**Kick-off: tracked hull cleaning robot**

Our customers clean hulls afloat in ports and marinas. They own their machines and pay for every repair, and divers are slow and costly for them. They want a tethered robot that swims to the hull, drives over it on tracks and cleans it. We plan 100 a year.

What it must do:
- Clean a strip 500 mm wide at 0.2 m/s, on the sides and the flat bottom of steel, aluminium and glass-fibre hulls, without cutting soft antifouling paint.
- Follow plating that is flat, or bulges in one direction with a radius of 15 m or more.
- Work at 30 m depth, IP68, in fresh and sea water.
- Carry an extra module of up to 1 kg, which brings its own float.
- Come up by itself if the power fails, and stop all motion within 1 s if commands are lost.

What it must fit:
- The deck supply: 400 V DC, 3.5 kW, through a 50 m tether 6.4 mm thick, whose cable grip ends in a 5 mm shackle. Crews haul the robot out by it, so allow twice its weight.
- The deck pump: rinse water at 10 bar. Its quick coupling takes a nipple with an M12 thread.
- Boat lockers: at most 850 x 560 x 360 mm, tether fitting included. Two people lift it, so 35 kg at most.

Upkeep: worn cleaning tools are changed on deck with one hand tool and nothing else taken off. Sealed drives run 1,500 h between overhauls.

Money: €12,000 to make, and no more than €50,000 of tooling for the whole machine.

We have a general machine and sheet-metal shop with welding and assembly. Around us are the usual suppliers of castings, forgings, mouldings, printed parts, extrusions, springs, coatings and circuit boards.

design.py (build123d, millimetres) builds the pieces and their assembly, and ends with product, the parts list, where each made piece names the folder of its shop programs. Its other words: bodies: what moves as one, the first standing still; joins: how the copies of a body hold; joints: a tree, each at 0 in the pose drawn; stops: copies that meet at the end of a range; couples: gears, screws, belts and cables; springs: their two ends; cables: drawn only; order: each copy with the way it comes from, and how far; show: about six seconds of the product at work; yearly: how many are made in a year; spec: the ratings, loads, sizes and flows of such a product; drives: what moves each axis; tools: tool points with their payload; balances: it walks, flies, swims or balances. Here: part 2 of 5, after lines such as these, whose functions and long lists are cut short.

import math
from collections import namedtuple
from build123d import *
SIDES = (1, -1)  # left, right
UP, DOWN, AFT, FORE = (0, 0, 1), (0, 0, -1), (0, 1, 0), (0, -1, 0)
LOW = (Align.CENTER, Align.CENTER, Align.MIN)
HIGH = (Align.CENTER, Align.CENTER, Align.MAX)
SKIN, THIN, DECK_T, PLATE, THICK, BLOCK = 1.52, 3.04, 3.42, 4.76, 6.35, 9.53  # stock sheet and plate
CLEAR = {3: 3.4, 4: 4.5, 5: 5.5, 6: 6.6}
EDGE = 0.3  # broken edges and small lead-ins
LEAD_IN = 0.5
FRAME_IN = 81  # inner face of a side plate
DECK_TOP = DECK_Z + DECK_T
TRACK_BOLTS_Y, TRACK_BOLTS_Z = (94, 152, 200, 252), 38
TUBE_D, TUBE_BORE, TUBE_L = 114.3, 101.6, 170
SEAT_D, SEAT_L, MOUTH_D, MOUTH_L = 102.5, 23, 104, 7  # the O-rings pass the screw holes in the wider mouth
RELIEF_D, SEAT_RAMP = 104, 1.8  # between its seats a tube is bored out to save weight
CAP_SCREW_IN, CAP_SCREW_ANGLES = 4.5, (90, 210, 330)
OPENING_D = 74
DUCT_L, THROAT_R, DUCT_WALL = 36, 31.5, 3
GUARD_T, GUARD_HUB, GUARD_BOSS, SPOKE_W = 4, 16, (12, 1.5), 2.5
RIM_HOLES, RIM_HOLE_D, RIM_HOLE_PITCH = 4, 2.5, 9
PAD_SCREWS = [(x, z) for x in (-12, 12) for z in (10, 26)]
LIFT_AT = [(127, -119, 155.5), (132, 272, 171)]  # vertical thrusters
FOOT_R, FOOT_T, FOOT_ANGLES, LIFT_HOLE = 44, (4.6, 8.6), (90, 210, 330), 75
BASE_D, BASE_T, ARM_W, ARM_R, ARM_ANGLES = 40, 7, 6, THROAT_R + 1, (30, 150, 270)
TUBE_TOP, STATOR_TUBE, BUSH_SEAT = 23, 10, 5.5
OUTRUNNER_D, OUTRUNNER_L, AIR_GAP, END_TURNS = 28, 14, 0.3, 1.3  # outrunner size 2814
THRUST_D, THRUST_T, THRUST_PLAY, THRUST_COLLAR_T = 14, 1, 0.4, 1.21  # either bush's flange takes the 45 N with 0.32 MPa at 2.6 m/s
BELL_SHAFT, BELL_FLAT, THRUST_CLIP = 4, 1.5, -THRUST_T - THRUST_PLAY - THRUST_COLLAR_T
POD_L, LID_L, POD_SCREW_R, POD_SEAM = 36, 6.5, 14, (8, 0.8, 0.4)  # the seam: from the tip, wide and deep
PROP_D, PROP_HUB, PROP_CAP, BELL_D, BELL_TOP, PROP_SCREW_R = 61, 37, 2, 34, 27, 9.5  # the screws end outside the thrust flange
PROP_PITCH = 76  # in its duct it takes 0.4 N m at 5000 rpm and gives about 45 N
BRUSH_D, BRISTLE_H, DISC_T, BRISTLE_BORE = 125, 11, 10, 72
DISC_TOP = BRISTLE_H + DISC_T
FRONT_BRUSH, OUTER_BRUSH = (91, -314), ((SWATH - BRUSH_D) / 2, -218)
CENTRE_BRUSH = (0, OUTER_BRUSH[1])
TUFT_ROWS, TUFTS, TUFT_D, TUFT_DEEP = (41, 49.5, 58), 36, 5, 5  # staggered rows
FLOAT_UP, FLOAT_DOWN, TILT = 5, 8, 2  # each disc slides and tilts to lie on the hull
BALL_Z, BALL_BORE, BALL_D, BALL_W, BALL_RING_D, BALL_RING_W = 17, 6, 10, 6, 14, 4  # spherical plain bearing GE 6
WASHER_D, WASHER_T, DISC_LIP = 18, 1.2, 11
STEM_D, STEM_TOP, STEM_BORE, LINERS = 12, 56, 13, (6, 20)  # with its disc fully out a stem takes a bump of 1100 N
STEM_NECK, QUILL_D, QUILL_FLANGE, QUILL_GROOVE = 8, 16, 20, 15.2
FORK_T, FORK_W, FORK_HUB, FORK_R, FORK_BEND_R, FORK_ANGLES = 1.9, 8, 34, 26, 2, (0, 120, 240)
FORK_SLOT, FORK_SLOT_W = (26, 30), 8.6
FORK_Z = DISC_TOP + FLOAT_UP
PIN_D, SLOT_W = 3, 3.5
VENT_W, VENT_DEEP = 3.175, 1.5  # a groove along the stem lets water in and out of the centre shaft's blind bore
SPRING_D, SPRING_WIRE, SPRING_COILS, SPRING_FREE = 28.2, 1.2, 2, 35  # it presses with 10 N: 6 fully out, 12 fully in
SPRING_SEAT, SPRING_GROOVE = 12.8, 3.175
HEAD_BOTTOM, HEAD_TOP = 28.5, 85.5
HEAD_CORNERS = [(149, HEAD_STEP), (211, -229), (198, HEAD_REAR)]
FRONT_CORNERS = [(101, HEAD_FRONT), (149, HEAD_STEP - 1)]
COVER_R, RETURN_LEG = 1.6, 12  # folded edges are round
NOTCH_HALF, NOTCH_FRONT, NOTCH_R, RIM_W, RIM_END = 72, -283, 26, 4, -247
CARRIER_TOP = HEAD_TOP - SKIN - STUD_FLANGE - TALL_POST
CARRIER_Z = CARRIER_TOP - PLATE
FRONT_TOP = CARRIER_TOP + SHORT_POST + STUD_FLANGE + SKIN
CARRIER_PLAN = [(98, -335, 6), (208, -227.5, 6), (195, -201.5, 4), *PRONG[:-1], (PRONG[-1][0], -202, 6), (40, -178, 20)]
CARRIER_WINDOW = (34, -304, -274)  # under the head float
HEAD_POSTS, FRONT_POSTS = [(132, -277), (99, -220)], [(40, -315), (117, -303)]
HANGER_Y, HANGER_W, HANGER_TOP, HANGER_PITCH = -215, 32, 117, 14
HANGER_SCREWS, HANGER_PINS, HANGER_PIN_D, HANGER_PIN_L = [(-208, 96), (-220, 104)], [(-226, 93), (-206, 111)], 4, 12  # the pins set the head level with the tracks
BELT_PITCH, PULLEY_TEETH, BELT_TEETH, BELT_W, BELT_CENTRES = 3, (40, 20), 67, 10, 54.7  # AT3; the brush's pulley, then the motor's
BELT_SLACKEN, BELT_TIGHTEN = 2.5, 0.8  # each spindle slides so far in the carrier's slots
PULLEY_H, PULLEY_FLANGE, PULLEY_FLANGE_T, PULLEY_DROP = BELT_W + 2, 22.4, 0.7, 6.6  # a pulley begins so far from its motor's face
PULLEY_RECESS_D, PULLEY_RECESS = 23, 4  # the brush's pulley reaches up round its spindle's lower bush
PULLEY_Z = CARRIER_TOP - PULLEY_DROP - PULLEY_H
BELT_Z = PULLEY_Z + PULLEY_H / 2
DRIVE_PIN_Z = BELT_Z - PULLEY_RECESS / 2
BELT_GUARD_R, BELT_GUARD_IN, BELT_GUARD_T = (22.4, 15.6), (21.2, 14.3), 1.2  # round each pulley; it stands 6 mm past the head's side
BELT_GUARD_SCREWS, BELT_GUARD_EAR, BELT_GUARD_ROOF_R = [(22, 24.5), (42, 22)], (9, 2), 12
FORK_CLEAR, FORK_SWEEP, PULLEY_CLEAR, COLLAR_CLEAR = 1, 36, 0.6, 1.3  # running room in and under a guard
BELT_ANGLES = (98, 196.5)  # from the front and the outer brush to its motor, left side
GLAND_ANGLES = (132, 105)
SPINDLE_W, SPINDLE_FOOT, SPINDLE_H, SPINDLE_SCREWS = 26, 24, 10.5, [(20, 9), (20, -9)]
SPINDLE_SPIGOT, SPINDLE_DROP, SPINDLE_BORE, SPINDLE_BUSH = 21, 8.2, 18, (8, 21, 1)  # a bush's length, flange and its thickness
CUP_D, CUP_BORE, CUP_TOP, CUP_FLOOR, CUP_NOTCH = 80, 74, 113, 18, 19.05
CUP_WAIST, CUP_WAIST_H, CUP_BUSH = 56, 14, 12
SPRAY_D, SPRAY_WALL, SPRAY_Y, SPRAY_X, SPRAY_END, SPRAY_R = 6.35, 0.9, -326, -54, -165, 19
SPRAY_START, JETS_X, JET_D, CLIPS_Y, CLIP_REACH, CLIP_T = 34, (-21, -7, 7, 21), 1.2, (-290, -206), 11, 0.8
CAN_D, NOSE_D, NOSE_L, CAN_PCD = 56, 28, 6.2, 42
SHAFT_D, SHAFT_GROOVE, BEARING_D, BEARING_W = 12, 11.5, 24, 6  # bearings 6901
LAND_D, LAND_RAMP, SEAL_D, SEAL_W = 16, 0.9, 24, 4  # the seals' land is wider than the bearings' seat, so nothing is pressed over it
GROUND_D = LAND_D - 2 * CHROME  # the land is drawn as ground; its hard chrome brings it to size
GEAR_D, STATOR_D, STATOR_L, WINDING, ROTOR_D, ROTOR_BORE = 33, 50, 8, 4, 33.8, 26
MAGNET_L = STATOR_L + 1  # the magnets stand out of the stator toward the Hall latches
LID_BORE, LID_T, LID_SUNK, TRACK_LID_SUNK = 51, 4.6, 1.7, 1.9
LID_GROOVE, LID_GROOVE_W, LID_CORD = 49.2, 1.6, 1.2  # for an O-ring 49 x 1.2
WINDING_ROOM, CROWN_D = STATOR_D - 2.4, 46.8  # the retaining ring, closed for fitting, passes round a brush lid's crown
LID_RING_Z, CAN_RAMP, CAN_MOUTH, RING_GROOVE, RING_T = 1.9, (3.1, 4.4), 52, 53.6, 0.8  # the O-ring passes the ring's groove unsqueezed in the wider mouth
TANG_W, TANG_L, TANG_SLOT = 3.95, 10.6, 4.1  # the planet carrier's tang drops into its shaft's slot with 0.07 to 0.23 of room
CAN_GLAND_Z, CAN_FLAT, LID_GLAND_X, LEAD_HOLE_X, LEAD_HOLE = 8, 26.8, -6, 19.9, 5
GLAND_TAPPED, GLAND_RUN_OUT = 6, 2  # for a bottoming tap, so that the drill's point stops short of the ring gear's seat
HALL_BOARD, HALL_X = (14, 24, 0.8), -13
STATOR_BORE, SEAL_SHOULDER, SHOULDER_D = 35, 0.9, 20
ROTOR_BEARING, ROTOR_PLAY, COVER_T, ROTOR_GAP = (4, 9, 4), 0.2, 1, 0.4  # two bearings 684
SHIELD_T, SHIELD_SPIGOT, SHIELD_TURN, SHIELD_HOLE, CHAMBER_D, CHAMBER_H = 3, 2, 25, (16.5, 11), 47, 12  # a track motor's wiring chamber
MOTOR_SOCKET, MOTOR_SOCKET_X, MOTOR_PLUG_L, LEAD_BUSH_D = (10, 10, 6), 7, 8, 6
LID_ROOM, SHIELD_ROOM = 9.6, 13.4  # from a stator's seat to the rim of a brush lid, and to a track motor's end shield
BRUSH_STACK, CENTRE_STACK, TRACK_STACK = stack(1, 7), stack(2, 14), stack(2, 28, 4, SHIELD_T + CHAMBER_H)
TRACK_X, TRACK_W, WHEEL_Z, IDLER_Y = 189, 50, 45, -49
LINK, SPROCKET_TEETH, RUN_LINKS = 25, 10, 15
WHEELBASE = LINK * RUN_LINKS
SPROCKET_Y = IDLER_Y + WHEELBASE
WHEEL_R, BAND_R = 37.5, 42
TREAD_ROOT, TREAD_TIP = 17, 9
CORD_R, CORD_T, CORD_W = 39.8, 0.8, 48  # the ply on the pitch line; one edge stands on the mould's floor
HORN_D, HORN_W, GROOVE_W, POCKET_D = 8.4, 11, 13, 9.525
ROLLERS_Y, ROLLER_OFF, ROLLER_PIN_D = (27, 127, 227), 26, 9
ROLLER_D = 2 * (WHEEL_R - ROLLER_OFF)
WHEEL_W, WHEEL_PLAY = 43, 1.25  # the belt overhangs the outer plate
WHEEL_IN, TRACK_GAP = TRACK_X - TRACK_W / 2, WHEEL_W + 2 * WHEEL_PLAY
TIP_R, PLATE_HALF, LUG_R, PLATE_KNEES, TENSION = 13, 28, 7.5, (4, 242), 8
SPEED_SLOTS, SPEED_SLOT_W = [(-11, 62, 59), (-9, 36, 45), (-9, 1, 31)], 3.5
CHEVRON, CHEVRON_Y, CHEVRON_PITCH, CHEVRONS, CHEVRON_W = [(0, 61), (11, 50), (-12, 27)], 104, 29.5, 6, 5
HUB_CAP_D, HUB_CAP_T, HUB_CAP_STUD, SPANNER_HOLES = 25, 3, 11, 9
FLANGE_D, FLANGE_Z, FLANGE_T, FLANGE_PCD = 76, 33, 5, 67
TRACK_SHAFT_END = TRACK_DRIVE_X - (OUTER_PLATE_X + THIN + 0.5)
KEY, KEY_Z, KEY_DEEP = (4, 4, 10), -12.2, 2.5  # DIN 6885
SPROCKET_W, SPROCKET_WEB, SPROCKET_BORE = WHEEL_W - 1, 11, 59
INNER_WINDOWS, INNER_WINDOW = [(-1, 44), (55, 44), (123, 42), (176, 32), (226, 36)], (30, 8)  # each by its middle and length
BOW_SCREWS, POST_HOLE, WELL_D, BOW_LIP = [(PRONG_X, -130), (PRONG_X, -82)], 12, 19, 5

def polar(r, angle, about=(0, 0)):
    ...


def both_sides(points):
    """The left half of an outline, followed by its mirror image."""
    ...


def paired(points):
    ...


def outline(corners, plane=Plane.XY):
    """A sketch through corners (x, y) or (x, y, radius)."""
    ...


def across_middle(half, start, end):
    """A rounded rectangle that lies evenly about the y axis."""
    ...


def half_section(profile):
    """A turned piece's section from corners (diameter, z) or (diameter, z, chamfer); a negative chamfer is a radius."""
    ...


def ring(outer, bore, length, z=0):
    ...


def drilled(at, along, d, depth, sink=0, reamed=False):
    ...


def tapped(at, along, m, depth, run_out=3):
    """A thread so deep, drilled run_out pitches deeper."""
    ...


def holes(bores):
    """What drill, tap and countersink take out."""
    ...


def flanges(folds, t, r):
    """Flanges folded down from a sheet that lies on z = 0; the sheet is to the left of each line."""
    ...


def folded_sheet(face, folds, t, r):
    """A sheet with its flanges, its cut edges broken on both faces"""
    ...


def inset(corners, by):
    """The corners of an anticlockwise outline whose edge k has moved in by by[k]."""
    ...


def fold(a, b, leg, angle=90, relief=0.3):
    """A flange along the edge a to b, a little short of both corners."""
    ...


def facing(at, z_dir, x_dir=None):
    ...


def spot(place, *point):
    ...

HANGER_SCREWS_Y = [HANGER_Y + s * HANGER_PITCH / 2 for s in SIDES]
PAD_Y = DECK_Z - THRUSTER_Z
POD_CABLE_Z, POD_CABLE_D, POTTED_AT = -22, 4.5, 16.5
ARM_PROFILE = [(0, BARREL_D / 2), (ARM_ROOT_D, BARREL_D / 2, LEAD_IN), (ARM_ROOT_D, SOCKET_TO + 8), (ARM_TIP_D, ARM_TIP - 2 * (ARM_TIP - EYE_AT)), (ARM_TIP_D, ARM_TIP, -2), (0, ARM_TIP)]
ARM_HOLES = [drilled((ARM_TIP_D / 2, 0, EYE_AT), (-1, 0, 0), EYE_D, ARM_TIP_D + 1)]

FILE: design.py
def make_tether_arm():
    """A solid towing arm. The tether's cable grip is shackled to its eye, and the tether's unloaded tail is tied to its side."""
    with BuildPart() as arm:
        revolve(half_section(ARM_PROFILE), Axis.Z)
        add(holes(ARM_HOLES), mode=Mode.SUBTRACT)
    return arm.part


# ---------------------------------------------------------------- thrusters
def guard_sketch(reach):
    with BuildSketch(Plane.XY.offset(DUCT_L - GUARD_T)) as guard:
        Circle(GUARD_HUB / 2)
        with PolarLocations(0, 6):
            Rectangle(reach, SPOKE_W, align=(Align.MIN, Align.CENTER))
    return guard.sketch


def arm_seats():
    """Notches for the stator base's arms, with their screw holes."""
    with BuildPart() as seats:
        for angle in ARM_ANGLES:
            with Locations(Rot(0, 0, angle)):
                with Locations((ARM_R, 0, 0)):
                    Box(4, ARM_W + 0.4, BASE_T, align=(Align.MAX, Align.CENTER, Align.MIN))
                with Locations(facing((ARM_R, 0, BASE_T / 2), (1, 0, 0))):
                    Cylinder(1.2, 2 * DUCT_WALL)
    return seats.part


def make_side_duct():
    outer = THROAT_R + DUCT_WALL
    with BuildPart() as duct:
        with BuildSketch():
            RegularPolygon(outer, 6, major_radius=False)
            RegularPolygon(THROAT_R, 6, major_radius=False, mode=Mode.SUBTRACT)
        extrude(amount=DUCT_L)
        with BuildSketch(Plane.XY.offset(5)):  # the mounting pad
            with Locations((0, PAD_Y)):
                Rectangle(34, 11, align=(Align.CENTER, Align.MAX))
            Circle(THROAT_R, mode=Mode.SUBTRACT)
        extrude(amount=26)
        extrude(guard_sketch(THROAT_R / math.cos(math.pi / 6) + 1), GUARD_T)
        revolve(half_section([(0, DUCT_L), (GUARD_BOSS[0], DUCT_L), (GUARD_BOSS[0], DUCT_L + GUARD_BOSS[1], -1), (0, DUCT_L + GUARD_BOSS[1])]), Axis.Z)
        add(arm_seats(), mode=Mode.SUBTRACT)
        with Locations(*[facing((x, PAD_Y, z), FORE) for x, z in PAD_SCREWS]):
            Cylinder(1.15, 7.2, align=LOW, mode=Mode.SUBTRACT)
        for angle in (30, 150, 210, 330):  # drain holes along the rim
            with Locations(*[Rot(0, 0, angle) * facing((outer, (k - (RIM_HOLES - 1) / 2) * RIM_HOLE_PITCH, DUCT_L - 3), (-1, 0, 0)) for k in range(RIM_HOLES)]):
                Cylinder(RIM_HOLE_D / 2, DUCT_WALL, align=LOW, mode=Mode.SUBTRACT)
    return duct.part


def make_lift_duct(foot_z, foot_t):
    d, flare = 2 * THROAT_R, DUCT_L - 8
    with BuildPart() as duct:
        revolve(half_section([(d, 0), (d + 2 * DUCT_WALL, 0), (d + 2 * DUCT_WALL, flare), (OPENING_D + 5, DUCT_L), (OPENING_D, DUCT_L), (d, flare)]), Axis.Z)
        with BuildSketch(Plane.XY.offset(foot_z)):
            for angle in FOOT_ANGLES:
                with Locations(Rot(0, 0, angle) * Pos(FOOT_R - 6, 0)):
                    SlotCenterToCenter(12, 10)
                with Locations(polar(FOOT_R, angle)):
                    Circle(CLEAR[3] / 2, mode=Mode.SUBTRACT)
            Circle(THROAT_R + 1, mode=Mode.SUBTRACT)
        extrude(amount=foot_t)
        add(arm_seats(), mode=Mode.SUBTRACT)
    return duct.part


FOOT_Z = [DECK_TOP - z for _, _, z in LIFT_AT]


def make_front_duct():
    return make_lift_duct(FOOT_Z[0], FOOT_T[0])


def make_rear_duct():
    return make_lift_duct(FOOT_Z[1], FOOT_T[1])


BASE_HOLES = [drilled((0, 0, TUBE_TOP), DOWN, BUSH_SEAT, TUBE_TOP + 2, reamed=True)]
BASE_LEAD_Y, OUTRUNNER_Z = (11, 9), BASE_T + END_TURNS  # the leads pass outside the thrust collar and inside the bell


def make_stator_base():
    with BuildPart() as base:
        revolve(half_section([(0, 0), (BASE_D, 0), (BASE_D, BASE_T, 2), (STATOR_TUBE + 2, BASE_T), (STATOR_TUBE + 2, OUTRUNNER_Z), (STATOR_TUBE - 0.1, OUTRUNNER_Z), (STATOR_TUBE - 0.1, TUBE_TOP, LEAD_IN), (0, TUBE_TOP)]), Axis.Z)
        with BuildSketch():
            with PolarLocations(0, 3, ARM_ANGLES[0]):
                add(outline([(15, -1.75), (ARM_R - 9, -1.75), (ARM_R - 7, -ARM_W / 2), (ARM_R, -ARM_W / 2), (ARM_R, ARM_W / 2), (ARM_R - 7, ARM_W / 2), (ARM_R - 9, 1.75), (15, 1.75)]))
        extrude(amount=BASE_T)
        with Locations(*[Rot(0, 0, a) * facing((ARM_R, 0, BASE_T / 2), (-1, 0, 0)) for a in ARM_ANGLES], *paired([(POD_SCREW_R, 0, 0)])):
            Cylinder(0.85, 5.8, align=LOW, mode=Mode.SUBTRACT)
        with Locations(*[facing((0, s * BASE_LEAD_Y[0], 0), (0, s * (BASE_LEAD_Y[1] - BASE_LEAD_Y[0]), BASE_T)) for s in SIDES]):
            Cone(4, 2, 2 * BASE_T + 2, mode=Mode.SUBTRACT)  # phase leads
        add(holes(BASE_HOLES), mode=Mode.SUBTRACT)
    return base.part


POD_SEAT = 2  # plastic under a screw's head


def make_pod(length, corner, cable_z):
    """Closes the stator base; the cable is potted in its side."""
    with BuildPart() as pod:
        revolve(half_section([(0, -length), (BASE_D, -length, -corner), (BASE_D, 0), (BASE_D - 4, 0), (BASE_D - 4, 1.6 - length, 2 - corner), (0, 1.6 - length)]), Axis.Z)
        with Locations(*paired([(POD_SCREW_R, 0, 0)])):
            Cylinder(4.5, length - corner / 4, align=HIGH)
            Cylinder(1.2, length, align=HIGH, mode=Mode.SUBTRACT)
        with Locations(*paired([(POD_SCREW_R, 0, -POD_SEAT)])):
            Cylinder(3, length, align=HIGH, mode=Mode.SUBTRACT)
        with Locations(facing((0, BASE_D / 2, cable_z), FORE)):
            Cylinder(POD_CABLE_D / 2, 16, mode=Mode.SUBTRACT)
    return pod.part


LID_CABLE_Z = -2.3
LEAD_SLEEVE, SLEEVE_FROM = (4.5, 4.04, 44), 35  # outside, bore and length; it keeps a rear vertical thruster's lead off both edges of the deck plate


def make_thruster_pod():
    at, width, depth = POD_SEAM
    with BuildPart() as pod:
        add(make_pod(POD_L, 7, POD_CABLE_Z))
        revolve(half_section(ring(BASE_D + 1, BASE_D - 2 * depth, width, at - POD_L)), Axis.Z, mode=Mode.SUBTRACT)
    return pod.part


def make_thruster_lid():
    with BuildPart() as lid:
        add(make_pod(LID_L, 3, LID_CABLE_Z))
        with Locations((0, BASE_D / 2, LID_CABLE_Z)):
            Box(POD_CABLE_D, 16, LID_L, align=LOW, mode=Mode.SUBTRACT)  # its cable lies in a notch
    return lid.part


def make_thrust_collar():
    """Turns with the bell on its shaft's flat, so that the clip behind it rubs on nothing."""
    with BuildPart() as collar:
        with BuildSketch():
            Circle(THRUST_D / 2)
            Circle(BELL_SHAFT / 2 + 0.1, mode=Mode.SUBTRACT)
            with Locations((0, BELL_FLAT + 0.1)):
                Rectangle(BELL_SHAFT, 1, align=(Align.CENTER, Align.MIN))
        extrude(amount=THRUST_COLLAR_T)
    return collar.part


def make_propeller(hand):
    stations = [(PROP_HUB / 2 - 4, 17, 2.4), (24, 26, 2), (PROP_D / 2 + 1, 30, 1.5)]  # radius, chord, thickness
    with BuildPart() as blade:
        for r, chord, thick in stations:
            with BuildSketch(Plane.YZ.offset(r)):
                with Locations((0, 18.5)):
                    RectangleRounded(chord, thick, 0.6, rotation=hand * math.degrees(math.atan(PROP_PITCH / (math.tau * r))))
        loft()
        Cylinder(PROP_D / 2, DUCT_L, align=LOW, mode=Mode.INTERSECT)
    with BuildPart() as propeller:
        revolve(half_section([(0, 10), (PROP_HUB, 10), (PROP_HUB, BELL_TOP + PROP_CAP, 1), (0, BELL_TOP + PROP_CAP)]), Axis.Z)
        with PolarLocations(0, 3):
            add(blade.part)
        Cylinder(BELL_D / 2 + 0.1, BELL_TOP, align=LOW, mode=Mode.SUBTRACT)
        with Locations(*paired([(PROP_SCREW_R, 0, BELL_TOP)])):
            Cylinder(CLEAR[3] / 2, PROP_CAP, align=LOW, mode=Mode.SUBTRACT)
    return propeller.part


def make_right_propeller():
    return make_propeller(1)


def make_left_propeller():
    return make_propeller(-1)


# ---------------------------------------------------------------- sealed gearmotors
def can_profile(z, flange):
    """The seals go in from outside, lips to the water, and its pressure holds them on their shoulder."""
    floor, groove, seals, ledge = z.gear_top - 3.5, z.lid + LID_T, z.seals * SEAL_W - NOSE_L, z.shield + SHIELD_SPIGOT * flange
    outside = [(CAN_D, FLANGE_Z), (FLANGE_D, FLANGE_Z, EDGE), (FLANGE_D, FLANGE_Z + FLANGE_T, EDGE), (CAN_D, FLANGE_Z + FLANGE_T)] * flange
    return [
        (SEAL_D, -NOSE_L, EDGE), (NOSE_D, -NOSE_L, LEAD_IN), (NOSE_D, 0), (CAN_D, 0, LEAD_IN), *outside, (CAN_D, z.end, LEAD_IN),
        (CAN_MOUTH, z.end, EDGE), (CAN_MOUTH, groove + RING_T + 0.1), (RING_GROOVE, groove + RING_T + 0.1), (RING_GROOVE, groove), (CAN_MOUTH, groove),
        (CAN_MOUTH, z.lid + CAN_RAMP[1]), (LID_BORE, z.lid + CAN_RAMP[0]), (LID_BORE, ledge),
        (STATOR_D + 0.05, ledge), (STATOR_D + 0.05, z.stator), (WINDING_ROOM, z.stator), (WINDING_ROOM, floor),
        (GEAR_D + 0.05, floor, EDGE), (GEAR_D + 0.05, z.gear), (BEARING_D, z.gear, EDGE), (BEARING_D, z.seat), (SHOULDER_D, z.seat), (SHOULDER_D, seals), (SEAL_D, seals),
    ]


BRUSH_CAN_PROFILE, CENTRE_CAN_PROFILE, TRACK_CAN_PROFILE = can_profile(BRUSH_STACK, False), can_profile(CENTRE_STACK, False), can_profile(TRACK_STACK, True)
CAN_SCREWS = [polar(CAN_PCD / 2, a) for a in (60, 180, 300)]
FLANGE_SCREWS = [polar(FLANGE_PCD / 2, a) for a in (45, 135, 225, 315)]
TRACK_CAN_HOLES = [drilled((x, y, FLANGE_Z + FLANGE_T), DOWN, CLEAR[4], FLANGE_T + 1) for x, y in FLANGE_SCREWS]


def can_holes(z):
    floor = z.gear_top - 3.5
    return [
        *[tapped((x, y, 0), UP, 4, 9) for x, y in CAN_SCREWS],
        drilled((LEAD_HOLE_X, 0, floor), DOWN, LEAD_HOLE, floor - CAN_GLAND_Z),
        tapped((CAN_FLAT, 0, CAN_GLAND_Z), (-1, 0, 0), 10, GLAND_TAPPED, GLAND_RUN_OUT),
    ]


def make_can(z):
    """A brush motor's can, with a flat for the penetrator's O-ring."""
    with BuildPart() as can:
        revolve(half_section(can_profile(z, False)), Axis.Z)
        with Locations((CAN_FLAT, 0, 0)):
            Box(CAN_D, CAN_D, 2 * CAN_GLAND_Z, align=(Align.MIN, Align.CENTER, Align.MIN), mode=Mode.SUBTRACT)
        add(holes(can_holes(z)), mode=Mode.SUBTRACT)
    return can.part


def make_brush_can():
    return make_can(BRUSH_STACK)


def make_centre_can():
    return make_can(CENTRE_STACK)


def make_track_can():
    with BuildPart() as can:
        revolve(half_section(TRACK_CAN_PROFILE), Axis.Z)
        add(holes(TRACK_CAN_HOLES), mode=Mode.SUBTRACT)
    return can.part


# A rotor's heights are from its stator's seat. Both bearings are pressed on its shaft on the bench, and slip into their pockets.
SUN_BORE, SUN_Z, SUN_L = 3, -5.2, 3.5
HUB_BORE, HUB_RECESS, HUB_WEB, HUB_STANDS = 5, 20, 3, 0.5
HUB_Z = ROTOR_BEARING[2] - ROTOR_GAP + HUB_STANDS
ROTOR_BEARINGS_Z = (-ROTOR_GAP, HUB_Z + HUB_WEB + HUB_STANDS)
BOSS_D, BOSS_BORE, BOSS_RELIEF = 11.4, ROTOR_BEARING[1] + 0.02, 7.6


def bearing_boss(room):
    """The pocket for a rotor's upper bearing, in a lid or shield that stands so far above the stator's seat."""
    mouth = ROTOR_BEARINGS_Z[1] - room
    floor = mouth + ROTOR_BEARING[2] + ROTOR_PLAY
    return [(0, floor + 0.4), (BOSS_RELIEF, floor + 0.4), (BOSS_RELIEF, floor), (BOSS_BORE, floor), (BOSS_BORE, mouth, EDGE), (BOSS_D, mouth), (BOSS_D, 0)]


LID_D, LID_HOLLOW = LID_BORE - 0.08, STATOR_L + WINDING + HALL_BOARD[2] + ROTOR_GAP - LID_ROOM
GROOVE_TOP, GROOVE_FOOT = (LID_RING_Z + e * LID_GROOVE_W / 2 for e in SIDES)
LID_RIM = [(LID_D, GROOVE_FOOT), (LID_GROOVE, GROOVE_FOOT), (LID_GROOVE, GROOVE_TOP), (LID_D, GROOVE_TOP), (LID_D, LID_T)]
BRUSH_LID_PROFILE = [*bearing_boss(LID_ROOM), (LID_D, 0, 0.2), *LID_RIM, (CROWN_D, LID_T), (CROWN_D, LID_T + LID_SUNK, EDGE), (0, LID_T + LID_SUNK)]
TRACK_LID_PROFILE = [(0, 0), (CHAMBER_D, 0), (CHAMBER_D, -CHAMBER_H, LEAD_IN), (LID_D, -CHAMBER_H, LEAD_IN), *LID_RIM, (0, LID_T)]
TRACK_LID_HOLES = [tapped((LID_GLAND_X, 0, LID_T), DOWN, 10, LID_T + 2)]
SHIELD_PROFILE = [*bearing_boss(SHIELD_ROOM), (STATOR_D + 0.1, 0, EDGE), (STATOR_D + 0.1, SHIELD_SPIGOT), (LID_D, SHIELD_SPIGOT), (LID_D, SHIELD_T, 0.2), (0, SHIELD_T)]
SHIELD_HOLES = [drilled((*SHIELD_HOLE, SHIELD_T), DOWN, LEAD_BUSH_D + 0.1, SHIELD_T + 1)]
COVER_D, COVER_BORE, COVER_SKIRT, COVER_TOP = STATOR_BORE - 0.2, GEAR_D + 0.04, 2.5, COVER_T + ROTOR_BEARING[2]
GEAR_COVER_PROFILE = [
    (COVER_BORE, -COVER_SKIRT, 0.2), (COVER_D, -COVER_SKIRT), (COVER_D, COVER_T, 0.2), (BOSS_D, COVER_T), (BOSS_D, COVER_TOP),
    (BOSS_BORE, COVER_TOP, EDGE), (BOSS_BORE, COVER_T), (BOSS_RELIEF, COVER_T), (BOSS_RELIEF, 0), (COVER_BORE, 0),
]


def make_brush_lid():
    """Closes a can; its boss slips over the rotor's upper bearing, so it goes on and comes off alone, by a suction cup on its flat crown."""
    with BuildPart() as lid:
        revolve(half_section(BRUSH_LID_PROFILE), Axis.Z)
        revolve(half_section(ring(WINDING_ROOM, BOSS_D, LID_HOLLOW)), Axis.Z, mode=Mode.SUBTRACT)  # the windings and the Hall board stand up into it
    return lid.part


def make_track_lid():
    """A cup over the motor's plug and 100 mm of lead; its skirt holds the end shield down."""
    with BuildPart() as lid:
        revolve(half_section(TRACK_LID_PROFILE), Axis.Z)
        add(holes(TRACK_LID_HOLES), mode=Mode.SUBTRACT)
    return lid.part


def make_end_shield():
    """Pressed into the can's bore above the stator, it carries a track rotor's upper bearing and shuts the rotor off from the wiring."""
    with BuildPart() as shield:
        revolve(half_section(SHIELD_PROFILE), Axis.Z)
        add(holes(SHIELD_HOLES), mode=Mode.SUBTRACT)
    return shield.part


def make_gear_cover():
    """Centred on the ring gear, it carries the rotor's lower bearing and keeps the grease in."""
    with BuildPart() as cover:
        revolve(half_section(GEAR_COVER_PROFILE), Axis.Z)
    return cover.part


JOURNAL, ROTOR_COLLAR, ROTOR_END = ROTOR_BEARING[0] + 0.004, 5.6, ROTOR_BEARINGS_Z[1] + ROTOR_BEARING[2]

ROTOR_SHAFT_PROFILE = [
    (0, SUN_Z), (SUN_BORE + 0.015, SUN_Z, EDGE), (SUN_BORE + 0.015, SUN_Z + SUN_L), (JOURNAL, SUN_Z + SUN_L, 0.2), (JOURNAL, HUB_Z - HUB_STANDS), (ROTOR_COLLAR, HUB_Z - HUB_STANDS), (ROTOR_COLLAR, HUB_Z),
    (HUB_BORE + 0.03, HUB_Z), (HUB_BORE + 0.03, ROTOR_BEARINGS_Z[1], 0.1), (JOURNAL, ROTOR_BEARINGS_Z[1]), (JOURNAL, ROTOR_END, EDGE), (0, ROTOR_END),
]
ROTOR_HUB_PROFILE = [
    (HUB_RECESS, 0), (ROTOR_BORE - 0.03, 0, EDGE), (ROTOR_BORE - 0.03, MAGNET_L), (ROTOR_BORE + 2.4, MAGNET_L), (ROTOR_BORE + 2.4, MAGNET_L + 1),
    (HUB_RECESS, MAGNET_L + 1), (HUB_RECESS, HUB_Z + HUB_WEB), (HUB_BORE, HUB_Z + HUB_WEB), (HUB_BORE, HUB_Z), (HUB_RECESS, HUB_Z),
]


def make_rotor_shaft():
    with BuildPart() as shaft:
        revolve(half_section(ROTOR_SHAFT_PROFILE), Axis.Z)
    return shaft.part


def make_rotor_hub():
    with BuildPart() as hub:
        revolve(half_section(ROTOR_HUB_PROFILE), Axis.Z)
    return hub.part


def shaft_profile(z, foot, land_from, stock=0):
    """An output shaft from its foot: the seals' land behind a ramp, then the bearings' seat and their circlip's groove. stock is left for grinding."""
    land = [(LAND_D - LAND_RAMP, land_from), (GROUND_D + stock, land_from + LAND_RAMP + stock), (GROUND_D + stock, z.seat, EDGE + stock / 2)]
    return [*foot, *land, (SHAFT_D, z.seat), (SHAFT_D, z.gear), (SHAFT_GROOVE, z.gear), (SHAFT_GROOVE, z.gear + 1.1), (SHAFT_D, z.gear + 1.1), (SHAFT_D, z.gear + z.head, EDGE), (0, z.gear + z.head)]


def stub(end):
    """A shaft's foot for a pulley or a sprocket, and where its land begins."""
    return [(0, end), (SHAFT_D, end, LEAD_IN), (SHAFT_D, -PULLEY_DROP)], -PULLEY_DROP


def pin_hole(z, d):
    return [drilled((0, d / 2, z), FORE, PIN_D, d + 2)]


def make_shaft(z, foot, bores, keyed=False):
    with BuildPart() as shaft:
        revolve(half_section(shaft_profile(z, *foot)), Axis.Z)
        with Locations((0, 0, z.gear + z.head)):
            Box(SHAFT_D + 2, TANG_SLOT, z.head - 0.5, align=HIGH, mode=Mode.SUBTRACT)  # for the planet carrier's tang
        if keyed:
            with BuildSketch(Plane.YZ.offset(SHAFT_D / 2 - KEY_DEEP)):
                with Locations((0, KEY_Z)):
                    SlotOverall(KEY[2], KEY[0], rotation=90)
            extrude(amount=KEY_DEEP, mode=Mode.SUBTRACT)
        add(holes(bores), mode=Mode.SUBTRACT)
    return shaft.part


CENTRE_DRIVE_Z = CARRIER_TOP + CUP_FLOOR
CENTRE_END, CENTRE_FLOOR = FORK_Z - CENTRE_DRIVE_Z, STEM_TOP + FLOAT_UP + 0.5 - CENTRE_DRIVE_Z
BRUSH_FOOT, BRUSH_SHAFT_HOLES = stub(PULLEY_Z - CARRIER_TOP), pin_hole(BELT_Z - CARRIER_TOP, SHAFT_D)
CENTRE_FOOT = [(0, CENTRE_FLOOR + 0.3 * STEM_BORE), (STEM_BORE, CENTRE_FLOOR), (STEM_BORE, CENTRE_END, EDGE)], CENTRE_END  # it is its own quill
CENTRE_SHAFT_HOLES = pin_hole(DRIVE_PIN_Z - CENTRE_DRIVE_Z, QUILL_D)
TRACK_FOOT, TRACK_SHAFT_HOLES = stub(TRACK_SHAFT_END), [tapped((0, 0, TRACK_SHAFT_END), UP, 5, HUB_CAP_STUD + 1.5)]


def make_brush_shaft():
    return make_shaft(BRUSH_STACK, BRUSH_FOOT, BRUSH_SHAFT_HOLES)


def make_centre_shaft():
    return make_shaft(CENTRE_STACK, CENTRE_FOOT, CENTRE_SHAFT_HOLES)


def make_track_shaft():
    return make_shaft(TRACK_STACK, TRACK_FOOT, TRACK_SHAFT_HOLES, keyed=True)


def make_hall_board():
    with BuildPart() as board:
        with BuildSketch():
            RectangleRounded(*HALL_BOARD[:2], 1)
        extrude(amount=HALL_BOARD[2])
    return board.part


# ---------------------------------------------------------------- head
# Belted brushes in the order front left, front right, outer left, outer right; each one's own x points at its motor.
SPINDLES = [Pos(s * x, y, 0) * Rot(0, 0, a if s > 0 else 180 - a) for (x, y), a in zip((FRONT_BRUSH, OUTER_BRUSH), BELT_ANGLES) for s in SIDES]
BRUSHES = [*SPINDLES, Pos(*CENTRE_BRUSH, 0) * Rot(0, 0, 90)]
BRUSH_OUTPUTS = [*[p * Pos(BELT_CENTRES, 0, CARRIER_TOP) for p in SPINDLES], BRUSHES[4] * Pos(0, 0, CENTRE_DRIVE_Z)]
BRUSH_DRIVES = [*[Pos(p.position) * Rot(0, 0, GLAND_ANGLES[k // 2] if k % 2 == 0 else 180 - GLAND_ANGLES[k // 2]) for k, p in enumerate(BRUSH_OUTPUTS[:4])], BRUSH_OUTPUTS[4]]
MOTOR_SCREWS = [spot(p, x, y, 0)[:2] for p in BRUSH_DRIVES for x, y in CAN_SCREWS]
SPINDLE_SCREWS_AT = [spot(p, x, y, 0)[:2] for p in SPINDLES for x, y in SPINDLE_SCREWS]
HANGER_X = FRAME_IN - BLOCK / 2
HANGER_FEET = [(s * HANGER_X, y) for s in SIDES for y in HANGER_SCREWS_Y]
CLIP_SCREWS = [(SPRAY_X + CLIP_REACH, y) for y in CLIPS_Y]
GUARD_SCREWS_AT = [spot(p, x, s * y, 0)[:2] for p in SPINDLES for s in SIDES for x, y in BELT_GUARD_SCREWS]
CARRIER_HOLES = [
    *[drilled((x, y, 0), UP, CLEAR[4], PLATE + 1, sink=9) for x, y in MOTOR_SCREWS],
    *[tapped((x, y, PLATE), DOWN, 4, PLATE + 1.5) for x, y in CLIP_SCREWS + GUARD_SCREWS_AT + paired(BOW_SCREWS)],
]


def make_brush_carrier():
    with BuildPart() as carrier:
        with BuildSketch():
            add(outline(both_sides(CARRIER_PLAN)))
            add(across_middle(*CARRIER_WINDOW), mode=Mode.SUBTRACT)
            for at, width in [((0, 0), SPINDLE_SPIGOT + 0.3), *[(at, CLEAR[4]) for at in SPINDLE_SCREWS]]:
                with Locations(*[p * Pos(*at) * Pos((BELT_SLACKEN - BELT_TIGHTEN) / 2, 0) for p in SPINDLES]):
                    SlotCenterToCenter(BELT_SLACKEN + BELT_TIGHTEN, width, mode=Mode.SUBTRACT)
            with Locations(*[spot(p, 0, 0, 0)[:2] for p in BRUSH_DRIVES]):
                Circle(NOSE_D / 2 + 0.15, mode=Mode.SUBTRACT)
            with Locations(*HANGER_FEET):
                Circle(CLEAR[5] / 2, mode=Mode.SUBTRACT)
            with Locations(*paired(HEAD_POSTS + FRONT_POSTS)):
                Circle(CLEAR[4] / 2, mode=Mode.SUBTRACT)
        extrude(amount=PLATE)
        add(holes(CARRIER_HOLES), mode=Mode.SUBTRACT)
    return carrier.part


HANGER_HOLES = [
    *[tapped((y - HANGER_Y, 0, BLOCK / 2), AFT, 5, 13) for y in HANGER_SCREWS_Y],
    *[tapped((y - HANGER_Y, z - CARRIER_TOP, BLOCK), DOWN, 5, BLOCK + 2) for y, z in HANGER_SCREWS],
    *[drilled((y - HANGER_Y, z - CARRIER_TOP, BLOCK), DOWN, HANGER_PIN_D, BLOCK + 1) for y, z in HANGER_PINS],
]


def make_head_hanger():
    with BuildPart() as hanger:
        top = HANGER_TOP - CARRIER_TOP
        extrude(outline(both_sides([(HANGER_W / 2, 0), (HANGER_W / 2, top, 4)])), BLOCK, dir=UP)
        add(holes(HANGER_HOLES), mode=Mode.SUBTRACT)
    return hanger.part


SETBACK = COVER_R + SKIN
HEAD_FLAT = inset(both_sides(HEAD_CORNERS), [SETBACK] * 6)
NOTCH_WIDE = FRAME_IN + 1
HEAD_LEG = HEAD_TOP - HEAD_BOTTOM - SETBACK
HEAD_FOLDS = [
    fold(HEAD_FLAT[5], HEAD_FLAT[0], HEAD_TOP - FRONT_TOP - SETBACK),
    fold(HEAD_FLAT[2], (NOTCH_WIDE, HEAD_FLAT[2][1]), RETURN_LEG),
    fold((-NOTCH_WIDE, HEAD_FLAT[3][1]), HEAD_FLAT[3], RETURN_LEG),
    *[fold(HEAD_FLAT[k], HEAD_FLAT[k + 1], HEAD_TOP - CARRIER_Z - SETBACK - 0.5) for k in (1, 3)],  # these end above the belt guards
    *[fold(HEAD_FLAT[k], HEAD_FLAT[k + 1], HEAD_LEG) for k in (0, 4)],
]


def notch_outline(grow=0):
    return outline(both_sides([(NOTCH_HALF + grow, NOTCH_FRONT - grow, NOTCH_R + grow), (NOTCH_HALF + grow, RIM_END)]))


def head_cover_face():
    with BuildSketch() as face:
        add(outline(HEAD_FLAT))
        add(notch_outline(), mode=Mode.SUBTRACT)
        with Locations((0, RIM_END)):
            Rectangle(2 * NOTCH_WIDE, 60, align=(Align.CENTER, Align.MIN), mode=Mode.SUBTRACT)
    return face.sketch


def make_head_cover():
    with BuildPart() as cover:
        add(folded_sheet(head_cover_face(), HEAD_FOLDS, SKIN, COVER_R))
    return cover.part


FRONT_FLAT = inset(both_sides(FRONT_CORNERS), [SETBACK, 0, SETBACK, SETBACK])
FRONT_FOLDS = [fold(FRONT_FLAT[k - 1], FRONT_FLAT[k], FRONT_TOP - HEAD_BOTTOM - SETBACK) for k in (1, 3, 0)]


def front_cover_face():
    return outline(FRONT_FLAT)


def make_front_cover():
    with BuildPart() as cover:
        add(folded_sheet(front_cover_face(), FRONT_FOLDS, SKIN, COVER_R))
    return cover.part


def make_head_rim():
    with BuildPart() as rim:
        with BuildSketch():
            add(notch_outline(RIM_W))
            add(notch_outline(), mode=Mode.SUBTRACT)
        extrude(amount=THIN)
    return rim.part


CUP_H = CUP_TOP - CARRIER_TOP
CUP_PROFILE = [
    (SPINDLE_BORE, -3, EDGE), (NOSE_D, -3, LEAD_IN), (NOSE_D, 0), (CUP_WAIST, 0, LEAD_IN), (CUP_WAIST, CUP_WAIST_H), (CUP_D, CUP_WAIST_H, LEAD_IN), (CUP_D, CUP_H, 1.5), (CUP_BORE, CUP_H, LEAD_IN), (CUP_BORE, CUP_FLOOR),
    (NOSE_D + 0.1, CUP_FLOOR, LEAD_IN), (NOSE_D + 0.1, CUP_BUSH - 3), (SPINDLE_BORE, CUP_BUSH - 3, EDGE),
]
CUP_HOLES = [drilled((x, y, 0), UP, CLEAR[4], CUP_FLOOR + 1) for x, y in CAN_SCREWS]


def make_centre_cup():
    """Lifts the centre brush's motor and guards it."""
    with BuildPart() as cup:
        revolve(half_section(CUP_PROFILE), Axis.Z)
        with Locations((CUP_D / 2, 0, CUP_FLOOR)):
            Box(14, CUP_NOTCH, CUP_H, align=LOW, mode=Mode.SUBTRACT)  # the cable leaves here
        add(holes(CUP_HOLES), mode=Mode.SUBTRACT)
    return cup.part


SPINDLE_HOLES = [tapped((x, y, 0), UP, 4, SPINDLE_H + 1.5) for x, y in SPINDLE_SCREWS]


def spindle_outline():
    with BuildSketch() as plan:
        Circle(SPINDLE_W / 2)
        add(outline([(0, -SPINDLE_W / 2), (SPINDLE_FOOT, -SPINDLE_W / 2, 3), (SPINDLE_FOOT, SPINDLE_W / 2, 3), (0, SPINDLE_W / 2)]))
    return plan.sketch


def make_spindle_housing():
    """Carries a water-lubricated bush at each end; its spigot brings the lower one close to the belt."""
    with BuildPart() as housing:
        extrude(spindle_outline(), SPINDLE_H, dir=UP)
        Cylinder(SPINDLE_SPIGOT / 2, SPINDLE_DROP, align=HIGH)
        bore = [(SPINDLE_BORE + 2 * EDGE, -SPINDLE_DROP), (SPINDLE_BORE, EDGE - SPINDLE_DROP), (SPINDLE_BORE, SPINDLE_H - EDGE), (SPINDLE_BORE + 2 * EDGE, SPINDLE_H)]
        revolve(half_section([(0, -SPINDLE_DROP), *bore, (0, SPINDLE_H)]), Axis.Z, mode=Mode.SUBTRACT)
        add(holes(SPINDLE_HOLES), mode=Mode.SUBTRACT)
    return housing.part


def round_both(radii, centres=BELT_CENTRES):
    """The outline round a large circle at the origin and a small one on the x axis."""
    wrap = math.degrees(math.acos((radii[0] - radii[1]) / centres))
    large, small = (lambda a: polar(radii[0], a)), (lambda a: polar(radii[1], a, (centres, 0)))
    with BuildSketch() as face:
        with BuildLine():
            ThreePointArc(large(wrap), large(180), large(-wrap))
            Line(large(-wrap), small(-wrap))
            ThreePointArc(small(-wrap), small(0), small(wrap))
            Line(small(wrap), large(wrap))
        make_face()
    return face.sketch


def guard_half(s):
    """Half of a closed case round a belt, hanging from the carrier at z = 0. The fork's hub runs under its one opening as a flinger."""
    floor, sump = FORK_Z + FORK_T + FORK_CLEAR - CARRIER_Z, PULLEY_Z - PULLEY_CLEAR - BELT_GUARD_T - CARRIER_Z

    def room(radii, wall):
        with BuildPart() as case:
            extrude(Pos(0, 0, -wall) * round_both(radii), -sump - 2 * wall, dir=DOWN)
            with Locations((FORK_SWEEP + 3 * wall, 0, floor + wall)):  # the floor steps up over the fork
                Box(BRUSH_D, BRUSH_D, PULLEY_H, align=(Align.MAX, Align.CENTER, Align.MAX), mode=Mode.SUBTRACT)
        return case.part

    with BuildPart() as guard:
        add(room(BELT_GUARD_R, 0))
        with BuildSketch():
            for x, y in BELT_GUARD_SCREWS:
                with Locations((x, 0)):
                    SlotCenterToCenter(2 * y, BELT_GUARD_EAR[0], rotation=90)
                with Locations((x, s * y)):
                    Circle(CLEAR[4] / 2, mode=Mode.SUBTRACT)
        extrude(amount=BELT_GUARD_EAR[1], dir=DOWN)
        add(room(BELT_GUARD_IN, BELT_GUARD_T), mode=Mode.SUBTRACT)
        with BuildSketch():  # the carrier closes the roof round the spindle, its screws and the motor's nose
            add(round_both((BELT_GUARD_ROOF_R, BELT_GUARD_IN[1])))
            with Locations(*SPINDLE_SCREWS):
                SlotCenterToCenter(2 * BELT_TIGHTEN, BELT_GUARD_EAR[0])
        extrude(amount=BELT_GUARD_T, dir=DOWN, mode=Mode.SUBTRACT)
        Cylinder(COLLAR_FOOT / 2 + COLLAR_CLEAR, -sump, align=HIGH, mode=Mode.SUBTRACT)
        split(bisect_by=Plane((0, 0, 0), z_dir=(0, s, 0)), keep=Keep.TOP)
    return guard.part


def make_belt_guard():
    return guard_half(1)


def make_belt_guard_mate():
    return guard_half(-1)


QUILL_END, QUILL_NECK = FORK_Z - CARRIER_TOP, -PULLEY_DROP - PULLEY_FLANGE_T - PULLEY_RECESS
QUILL_SHOULDER, QUILL_CLIP = -SPINDLE_DROP - SPINDLE_BUSH[2], SPINDLE_H + SPINDLE_BUSH[2] + 0.2
QUILL_PROFILE = [
    (STEM_BORE, QUILL_END, EDGE), (QUILL_D, QUILL_END, EDGE), (QUILL_D, QUILL_NECK), (QUILL_FLANGE, QUILL_NECK), (QUILL_FLANGE, QUILL_SHOULDER), (QUILL_D, QUILL_SHOULDER),
    (QUILL_D, QUILL_CLIP - 0.1), (QUILL_GROOVE, QUILL_CLIP - 0.1), (QUILL_GROOVE, QUILL_CLIP + 1), (QUILL_D, QUILL_CLIP + 1), (QUILL_D, QUILL_CLIP + 2.6, EDGE), (STEM_BORE, QUILL_CLIP + 2.6, EDGE),
]
QUILL_HOLES = pin_hole(DRIVE_PIN_Z - CARRIER_TOP, QUILL_D)


def make_quill():
    with BuildPart() as quill:
        revolve(half_section(QUILL_PROFILE), Axis.Z)
        add(holes(QUILL_HOLES), mode=Mode.SUBTRACT)
    return quill.part


COLLAR_D, COLLAR_FOOT, COLLAR_NECK, COLLAR_Z = 20, 21, 18.4, FORK_Z + FORK_T
COLLAR_STEP, COLLAR_TOP = PULLEY_Z + PULLEY_FLANGE_T - COLLAR_Z, CARRIER_TOP + QUILL_NECK - COLLAR_Z
COLLAR_PROFILE = [
    (QUILL_D + 0.03, -FORK_T), (COLLAR_NECK - 0.1, -FORK_T), (COLLAR_NECK - 0.1, 0), (COLLAR_FOOT, 0), (COLLAR_FOOT, COLLAR_STEP),
    (COLLAR_D - 0.02, COLLAR_STEP), (COLLAR_D - 0.02, COLLAR_TOP, EDGE), (QUILL_D + 0.03, COLLAR_TOP, EDGE),
]
COLLAR_HOLES = pin_hole(DRIVE_PIN_Z - COLLAR_Z, COLLAR_D)


def make_drive_collar():
    with BuildPart() as collar:
        revolve(half_section(COLLAR_PROFILE), Axis.Z)
        add(holes(COLLAR_HOLES), mode=Mode.SUBTRACT)
    return collar.part


FORK_FOLDS = [fold(*[polar(e * FORK_W / 2, a + 90, polar(FORK_R, a)) for e in (-1, 1)], FORK_Z - FORK_BEND_R - BRISTLE_H, relief=0) for a in FORK_ANGLES]


def fork_face():
    with BuildSketch() as face:
        Circle(FORK_HUB / 2)
        with PolarLocations(0, len(FORK_ANGLES)):
            Rectangle(FORK_R, FORK_W, align=(Align.MIN, Align.CENTER))
        Circle(COLLAR_NECK / 2, mode=Mode.SUBTRACT)
    return face.sketch


def make_drive_fork():
    """Its legs turn the acetal disc and end level with its underside; its hub is the disc's upper stop. The stem only guides."""
    with BuildPart() as fork:
        extrude(fork_face(), FORK_T, dir=UP)
        add(flanges(FORK_FOLDS, FORK_T, FORK_BEND_R))
    return fork.part


STEM_END, STEM_SHOULDER = BALL_Z - BALL_W / 2, BALL_Z + BALL_W / 2
STEM_PROFILE = [
    (0, STEM_END), (BALL_BORE - 0.03, STEM_END, EDGE), (BALL_BORE - 0.03, STEM_SHOULDER), (STEM_NECK, STEM_SHOULDER),
    (STEM_NECK, DISC_TOP), (STEM_D, DISC_TOP + (STEM_D - STEM_NECK) / 2), (STEM_D, STEM_TOP, LEAD_IN), (0, STEM_TOP),
]
STEM_HOLES = [tapped((0, 0, STEM_END), UP, 3, 6)]
STEM_SLOT = (DRIVE_PIN_Z - FLOAT_UP - 0.25, DRIVE_PIN_Z + FLOAT_DOWN - (SLOT_W - PIN_D) / 2)  # its upper end hangs on the drive pin


def make_brush_stem():
    with BuildPart() as stem:
        revolve(half_section(STEM_PROFILE), Axis.Z)
        with BuildSketch(Plane.XZ):
            with Locations((0, sum(STEM_SLOT) / 2)):
                SlotCenterToCenter(STEM_SLOT[1] - STEM_SLOT[0], SLOT_W, rotation=90)
        extrude(amount=STEM_D, both=True, mode=Mode.SUBTRACT)
        with Locations((0, STEM_D / 2 - VENT_DEEP, DISC_TOP)):
            Box(VENT_W, STEM_D, STEM_TOP, align=(Align.CENTER, Align.MIN, Align.MIN), mode=Mode.SUBTRACT)
        add(holes(STEM_HOLES), mode=Mode.SUBTRACT)
    return stem.part


RECESS_Z, DISC_SHOULDER = STEM_END + round(WASHER_D / 2 * math.tan(math.radians(TILT)), 2), BALL_Z + BALL_RING_W / 2  # the washer's rim ends the tilt
DISC_SEAT = BALL_RING_D - 0.08
DISC_PROFILE = [
    (WASHER_D + 1, BRISTLE_H, LEAD_IN), (BRUSH_D, BRISTLE_H, LEAD_IN), (BRUSH_D, DISC_TOP, -4), (DISC_LIP, DISC_TOP), (DISC_LIP, DISC_SHOULDER),
    (DISC_SEAT, DISC_SHOULDER), (DISC_SEAT, RECESS_Z, EDGE), (WASHER_D + 1, RECESS_Z),
]
TUFTS_AT = [polar(r, (k + row / 2) * 360 / TUFTS) for row, r in enumerate(TUFT_ROWS) for k in range(TUFTS)]
DISC_HOLES = [drilled((x, y, BRISTLE_H), UP, TUFT_D, TUFT_DEEP + 0.5) for x, y in TUFTS_AT]
SPRING_R = (SPRING_D - SPRING_WIRE) / 2


def make_brush_disc():
    """Rocks on a ball at its middle, so that a load on its rim can't cock the stem; no metal stands below it."""
    with BuildPart() as disc:
        revolve(half_section(DISC_PROFILE), Axis.Z)
        with BuildSketch():
            with PolarLocations(sum(FORK_SLOT) / 2, len(FORK_ANGLES)):
                SlotCenterToCenter(FORK_SLOT[1] - FORK_SLOT[0], FORK_SLOT_W)
        extrude(amount=DISC_TOP, mode=Mode.SUBTRACT)
        revolve(half_section(ring(2 * SPRING_R + SPRING_GROOVE, 2 * SPRING_R - SPRING_GROOVE, DISC_T, SPRING_SEAT)), Axis.Z, mode=Mode.SUBTRACT)
        add(holes(DISC_HOLES), mode=Mode.SUBTRACT)
    return disc.part


SPRING_L = FORK_Z - SPRING_SEAT


def make_brush_spring():
    with BuildPart() as spring:
        revolve(half_section(ring(SPRING_D, SPRING_D - 2 * SPRING_WIRE, SPRING_L)), Axis.Z)
    return spring.part


def make_spray_bar():
    """Four jets rinse the hull between the front brushes."""
    with BuildPart() as bar:
        with BuildLine() as path:
            FilletPolyline((SPRAY_START, SPRAY_Y), (SPRAY_X, SPRAY_Y), (SPRAY_X, SPRAY_END), radius=SPRAY_R)
        with BuildSketch(Plane((SPRAY_START, SPRAY_Y, 0), x_dir=AFT, z_dir=(1, 0, 0))):
            Circle(SPRAY_D / 2)
            Circle(SPRAY_D / 2 - SPRAY_WALL, mode=Mode.SUBTRACT)
        sweep(path=path.line)
        with Locations(*[(x, SPRAY_Y, 0) for x in JETS_X]):
            Cylinder(JET_D / 2, SPRAY_D, align=HIGH, mode=Mode.SUBTRACT)
    return bar.part


# ---------------------------------------------------------------- tracks: flat pieces lie in the robot's y and z
ROLLERS = [(y, WHEEL_Z + e * ROLLER_OFF) for y in ROLLERS_Y for e in SIDES]


def track_plate_face(tail_r):
    """A long hexagon with round tips, a lug at each roller, and a slot in which the idler tensions the belt."""
    top = [(IDLER_Y - 3, TIP_R - 0.4), (PLATE_KNEES[0], PLATE_HALF), (PLATE_KNEES[1], PLATE_HALF), (SPROCKET_Y + 2, tail_r - 0.2)]
    with BuildSketch() as face:
        add(outline([*[(y, WHEEL_Z - h) for y, h in top], *[(y, WHEEL_Z + h) for y, h in reversed(top)]]))
        with Locations((IDLER_Y, WHEEL_Z)):
            Circle(TIP_R)
        with Locations((SPROCKET_Y, WHEEL_Z)):
            Circle(tail_r)
        with Locations(*ROLLERS):
            Circle(LUG_R)
            Circle(CLEAR[5] / 2, mode=Mode.SUBTRACT)
        with Locations((IDLER_Y + TENSION / 2, WHEEL_Z)):
            SlotCenterToCenter(TENSION + 4, CLEAR[5], mode=Mode.SUBTRACT)
    return face.sketch


OUTER_PLATE_HOLES = [drilled((SPROCKET_Y, WHEEL_Z, THIN), DOWN, 14, THIN + 2, reamed=True)]


def make_outer_track_plate():
    with BuildPart() as plate:
        with BuildSketch():
            add(track_plate_face(TIP_R))
            for start, end, z in SPEED_SLOTS:
                with Locations(((start + end) / 2, z)):
                    SlotCenterToCenter(end - start, SPEED_SLOT_W, mode=Mode.SUBTRACT)
            for k in range(CHEVRONS):
                edge = [(CHEVRON_Y + k * CHEVRON_PITCH + y, z) for y, z in CHEVRON]
                add(outline([*[(y + CHEVRON_W / 2, z, 1) for y, z in edge], *[(y - CHEVRON_W / 2, z, 1) for y, z in reversed(edge)]]), mode=Mode.SUBTRACT)
        extrude(amount=THIN)
        add(holes(OUTER_PLATE_HOLES), mode=Mode.SUBTRACT)
    return plate.part


INNER_PLATE_HOLES = [
    *[tapped((y, TRACK_BOLTS_Z, THICK), DOWN, 6, THICK + 2) for y in TRACK_BOLTS_Y],
    *[tapped((SPROCKET_Y + y, WHEEL_Z + z, THICK), DOWN, 4, THICK + 1.5) for y, z in FLANGE_SCREWS],
]


def make_inner_track_plate():
    with BuildPart() as plate:
        with BuildSketch():
            add(track_plate_face(FLANGE_D / 2 + 2))
            with Locations((SPROCKET_Y, WHEEL_Z)):
                Circle(CAN_D / 2 + 0.15, mode=Mode.SUBTRACT)
            for y, length in INNER_WINDOWS:
                with Locations((y, WHEEL_Z)):
                    RectangleRounded(length, *INNER_WINDOW, mode=Mode.SUBTRACT)
        extrude(amount=THICK)
        add(holes(INNER_PLATE_HOLES), mode=Mode.SUBTRACT)
    return plate.part


def loop_stations(centres, teeth, links):
    """One place a pitch round two equal wheels on the x axis; its own x points out of the loop."""
    stations = []
    for start, step, turn in ((0, 1, -90), (centres, -1, 90)):
        stations += [Pos(start + step * k * centres / links, 0) * Rot(0, 0, turn) for k in range(links)]
        stations += [Pos(centres - start, 0) * Rot(0, 0, turn + k * 360 / teeth) for k in range(teeth // 2)]
    return stations


def make_belt_cord():
    with BuildPart() as ply:
        with BuildSketch(Plane.XY.offset(-TRACK_W / 2)):
            with Locations((WHEELBASE / 2, 0)):
                SlotCenterToCenter(WHEELBASE, 2 * CORD_R + CORD_T)
                SlotCenterToCenter(WHEELBASE, 2 * CORD_R - CORD_T, mode=Mode.SUBTRACT)
        extrude(amount=CORD_W)
    return ply.part


def make_track_belt():
    stations = loop_stations(WHEELBASE, SPROCKET_TEETH, RUN_LINKS)
    tread = outline([(BAND_R - 1.2, -TREAD_ROOT / 2), (WHEEL_Z, -TREAD_TIP / 2), (WHEEL_Z, TREAD_TIP / 2), (BAND_R - 1.2, TREAD_ROOT / 2)])
    with BuildPart() as belt:
        with BuildSketch():
            with Locations((WHEELBASE / 2, 0)):
                SlotCenterToCenter(WHEELBASE, 2 * BAND_R)
                SlotCenterToCenter(WHEELBASE, 2 * WHEEL_R, mode=Mode.SUBTRACT)
            with Locations(*stations):
                add(tread)
        extrude(amount=TRACK_W / 2, both=True)
        with Locations(*[p * Pos(WHEEL_R, 0) for p in stations]):
            Cylinder(HORN_D / 2, HORN_W)  # horns drive and guide the belt
        add(make_belt_cord(), mode=Mode.SUBTRACT)
    return belt.part


def wheel_profile(d, bore):
    """From the inner end; the groove lies under the belt's middle."""
    root, near, far = d - HORN_D - 1, (TRACK_W - GROOVE_W) / 2, (TRACK_W + GROOVE_W) / 2
    return [(bore, 0, EDGE), (d, 0, 1), (d, near), (root, near), (root, far), (d, far), (d, WHEEL_W, 1), (bore, WHEEL_W, EDGE)]


def axle_profile(d):
    return [(0, -TRACK_GAP / 2), (d, -TRACK_GAP / 2, LEAD_IN), (d, TRACK_GAP / 2, LEAD_IN), (0, TRACK_GAP / 2)]


ROLLER_PROFILE, IDLER_PROFILE = wheel_profile(ROLLER_D, ROLLER_PIN_D + 0.2), wheel_profile(2 * WHEEL_R, SHAFT_D + 0.2)
ROLLER_PIN_PROFILE, IDLER_AXLE_PROFILE = axle_profile(ROLLER_PIN_D), axle_profile(SHAFT_D)
AXLE_HOLES = [tapped((0, 0, s * TRACK_GAP / 2), (0, 0, -s), 5, 11) for s in SIDES]


def make_track_roller():
    with BuildPart() as roller:
        revolve(half_section(ROLLER_PROFILE), Axis.Z)
    return roller.part


def make_idler():
    with BuildPart() as idler:
        revolve(half_section(IDLER_PROFILE), Axis.Z)
    return idler.part


def make_roller_pin():
    with BuildPart() as pin:
        revolve(half_section(ROLLER_PIN_PROFILE), Axis.Z)
        add(holes(AXLE_HOLES), mode=Mode.SUBTRACT)
    return pin.part


def make_idler_axle():
    with BuildPart() as axle:
        revolve(half_section(IDLER_AXLE_PROFILE), Axis.Z)
        add(holes(AXLE_HOLES), mode=Mode.SUBTRACT)
    return axle.part


SPROCKET_PROFILE = [(SHAFT_D + 0.02, 0, EDGE), (2 * WHEEL_R, 0, 1), (2 * WHEEL_R, SPROCKET_W, 1), (SPROCKET_BORE, SPROCKET_W, LEAD_IN), (SPROCKET_BORE, SPROCKET_WEB), (SHAFT_D + 0.02, SPROCKET_WEB, EDGE)]
POCKETS_AT = [polar(WHEEL_R, k * 360 / SPROCKET_TEETH) for k in range(SPROCKET_TEETH)]
POCKET_FLOOR = WHEEL_W - (TRACK_W + GROOVE_W) / 2

KEYWAY_TO = SHAFT_D / 2 + 1.8


def make_sprocket():
    """A bell round the motor's can, with a pocket for each horn."""
    with BuildPart() as sprocket:
        revolve(half_section(SPROCKET_PROFILE), Axis.Z)
        with Locations(*[(x, y, POCKET_FLOOR) for x, y in POCKETS_AT]):
            Cylinder(POCKET_D / 2, SPROCKET_W, align=LOW, mode=Mode.SUBTRACT)
        Box(KEYWAY_TO, KEY[0], SPROCKET_WEB, align=(Align.MIN, Align.CENTER, Align.MIN), mode=Mode.SUBTRACT)
    return sprocket.part


HUB_CAP_PROFILE = [(0, -HUB_CAP_STUD), (5, -HUB_CAP_STUD, 0.6), (5, -1.6), (3.9, -1.6), (3.9, 0), (HUB_CAP_D, 0), (HUB_CAP_D, HUB_CAP_T, LEAD_IN), (0, HUB_CAP_T)]
HUB_CAP_HOLES = [drilled((*polar(SPANNER_HOLES, 90 * k), HUB_CAP_T), DOWN, 2.5, HUB_CAP_T + 1) for k in range(4)]


def make_hub_cap():
    with BuildPart() as cap:
        revolve(half_section(HUB_CAP_PROFILE), Axis.Z)
        add(holes(HUB_CAP_HOLES), mode=Mode.SUBTRACT)
    return cap.part


# ---------------------------------------------------------------- pressure housings
def tube_end(s):
    return [(RELIEF_D, s * (TUBE_L / 2 - SEAT_L - SEAT_RAMP)), (SEAT_D, s * (TUBE_L / 2 - SEAT_L)), (SEAT_D, s * (TUBE_L / 2 - MOUTH_L - SEAT_RAMP)), (MOUTH_D, s * (TUBE_L / 2 - MOUTH_L)), (MOUTH_D, s * TUBE_L / 2, LEAD_IN), (TUBE_D, s * TUBE_L / 2, LEAD_IN)]


TUBE_PROFILE = [*tube_end(-1), *reversed(tube_end(1))]
TUBE_HOLES = [drilled((*polar(TUBE_D / 2, a), s * (TUBE_L / 2 - CAP_SCREW_IN)), (*polar(-1, a), 0), CLEAR[3], 8) for s in SIDES for a in CAP_SCREW_ANGLES]


def make_housing_tube():
    with BuildPart() as tube:
        revolve(half_section(TUBE_PROFILE), Axis.Z)
        add(holes(TUBE_HOLES), mode=Mode.SUBTRACT)
    return tube.part
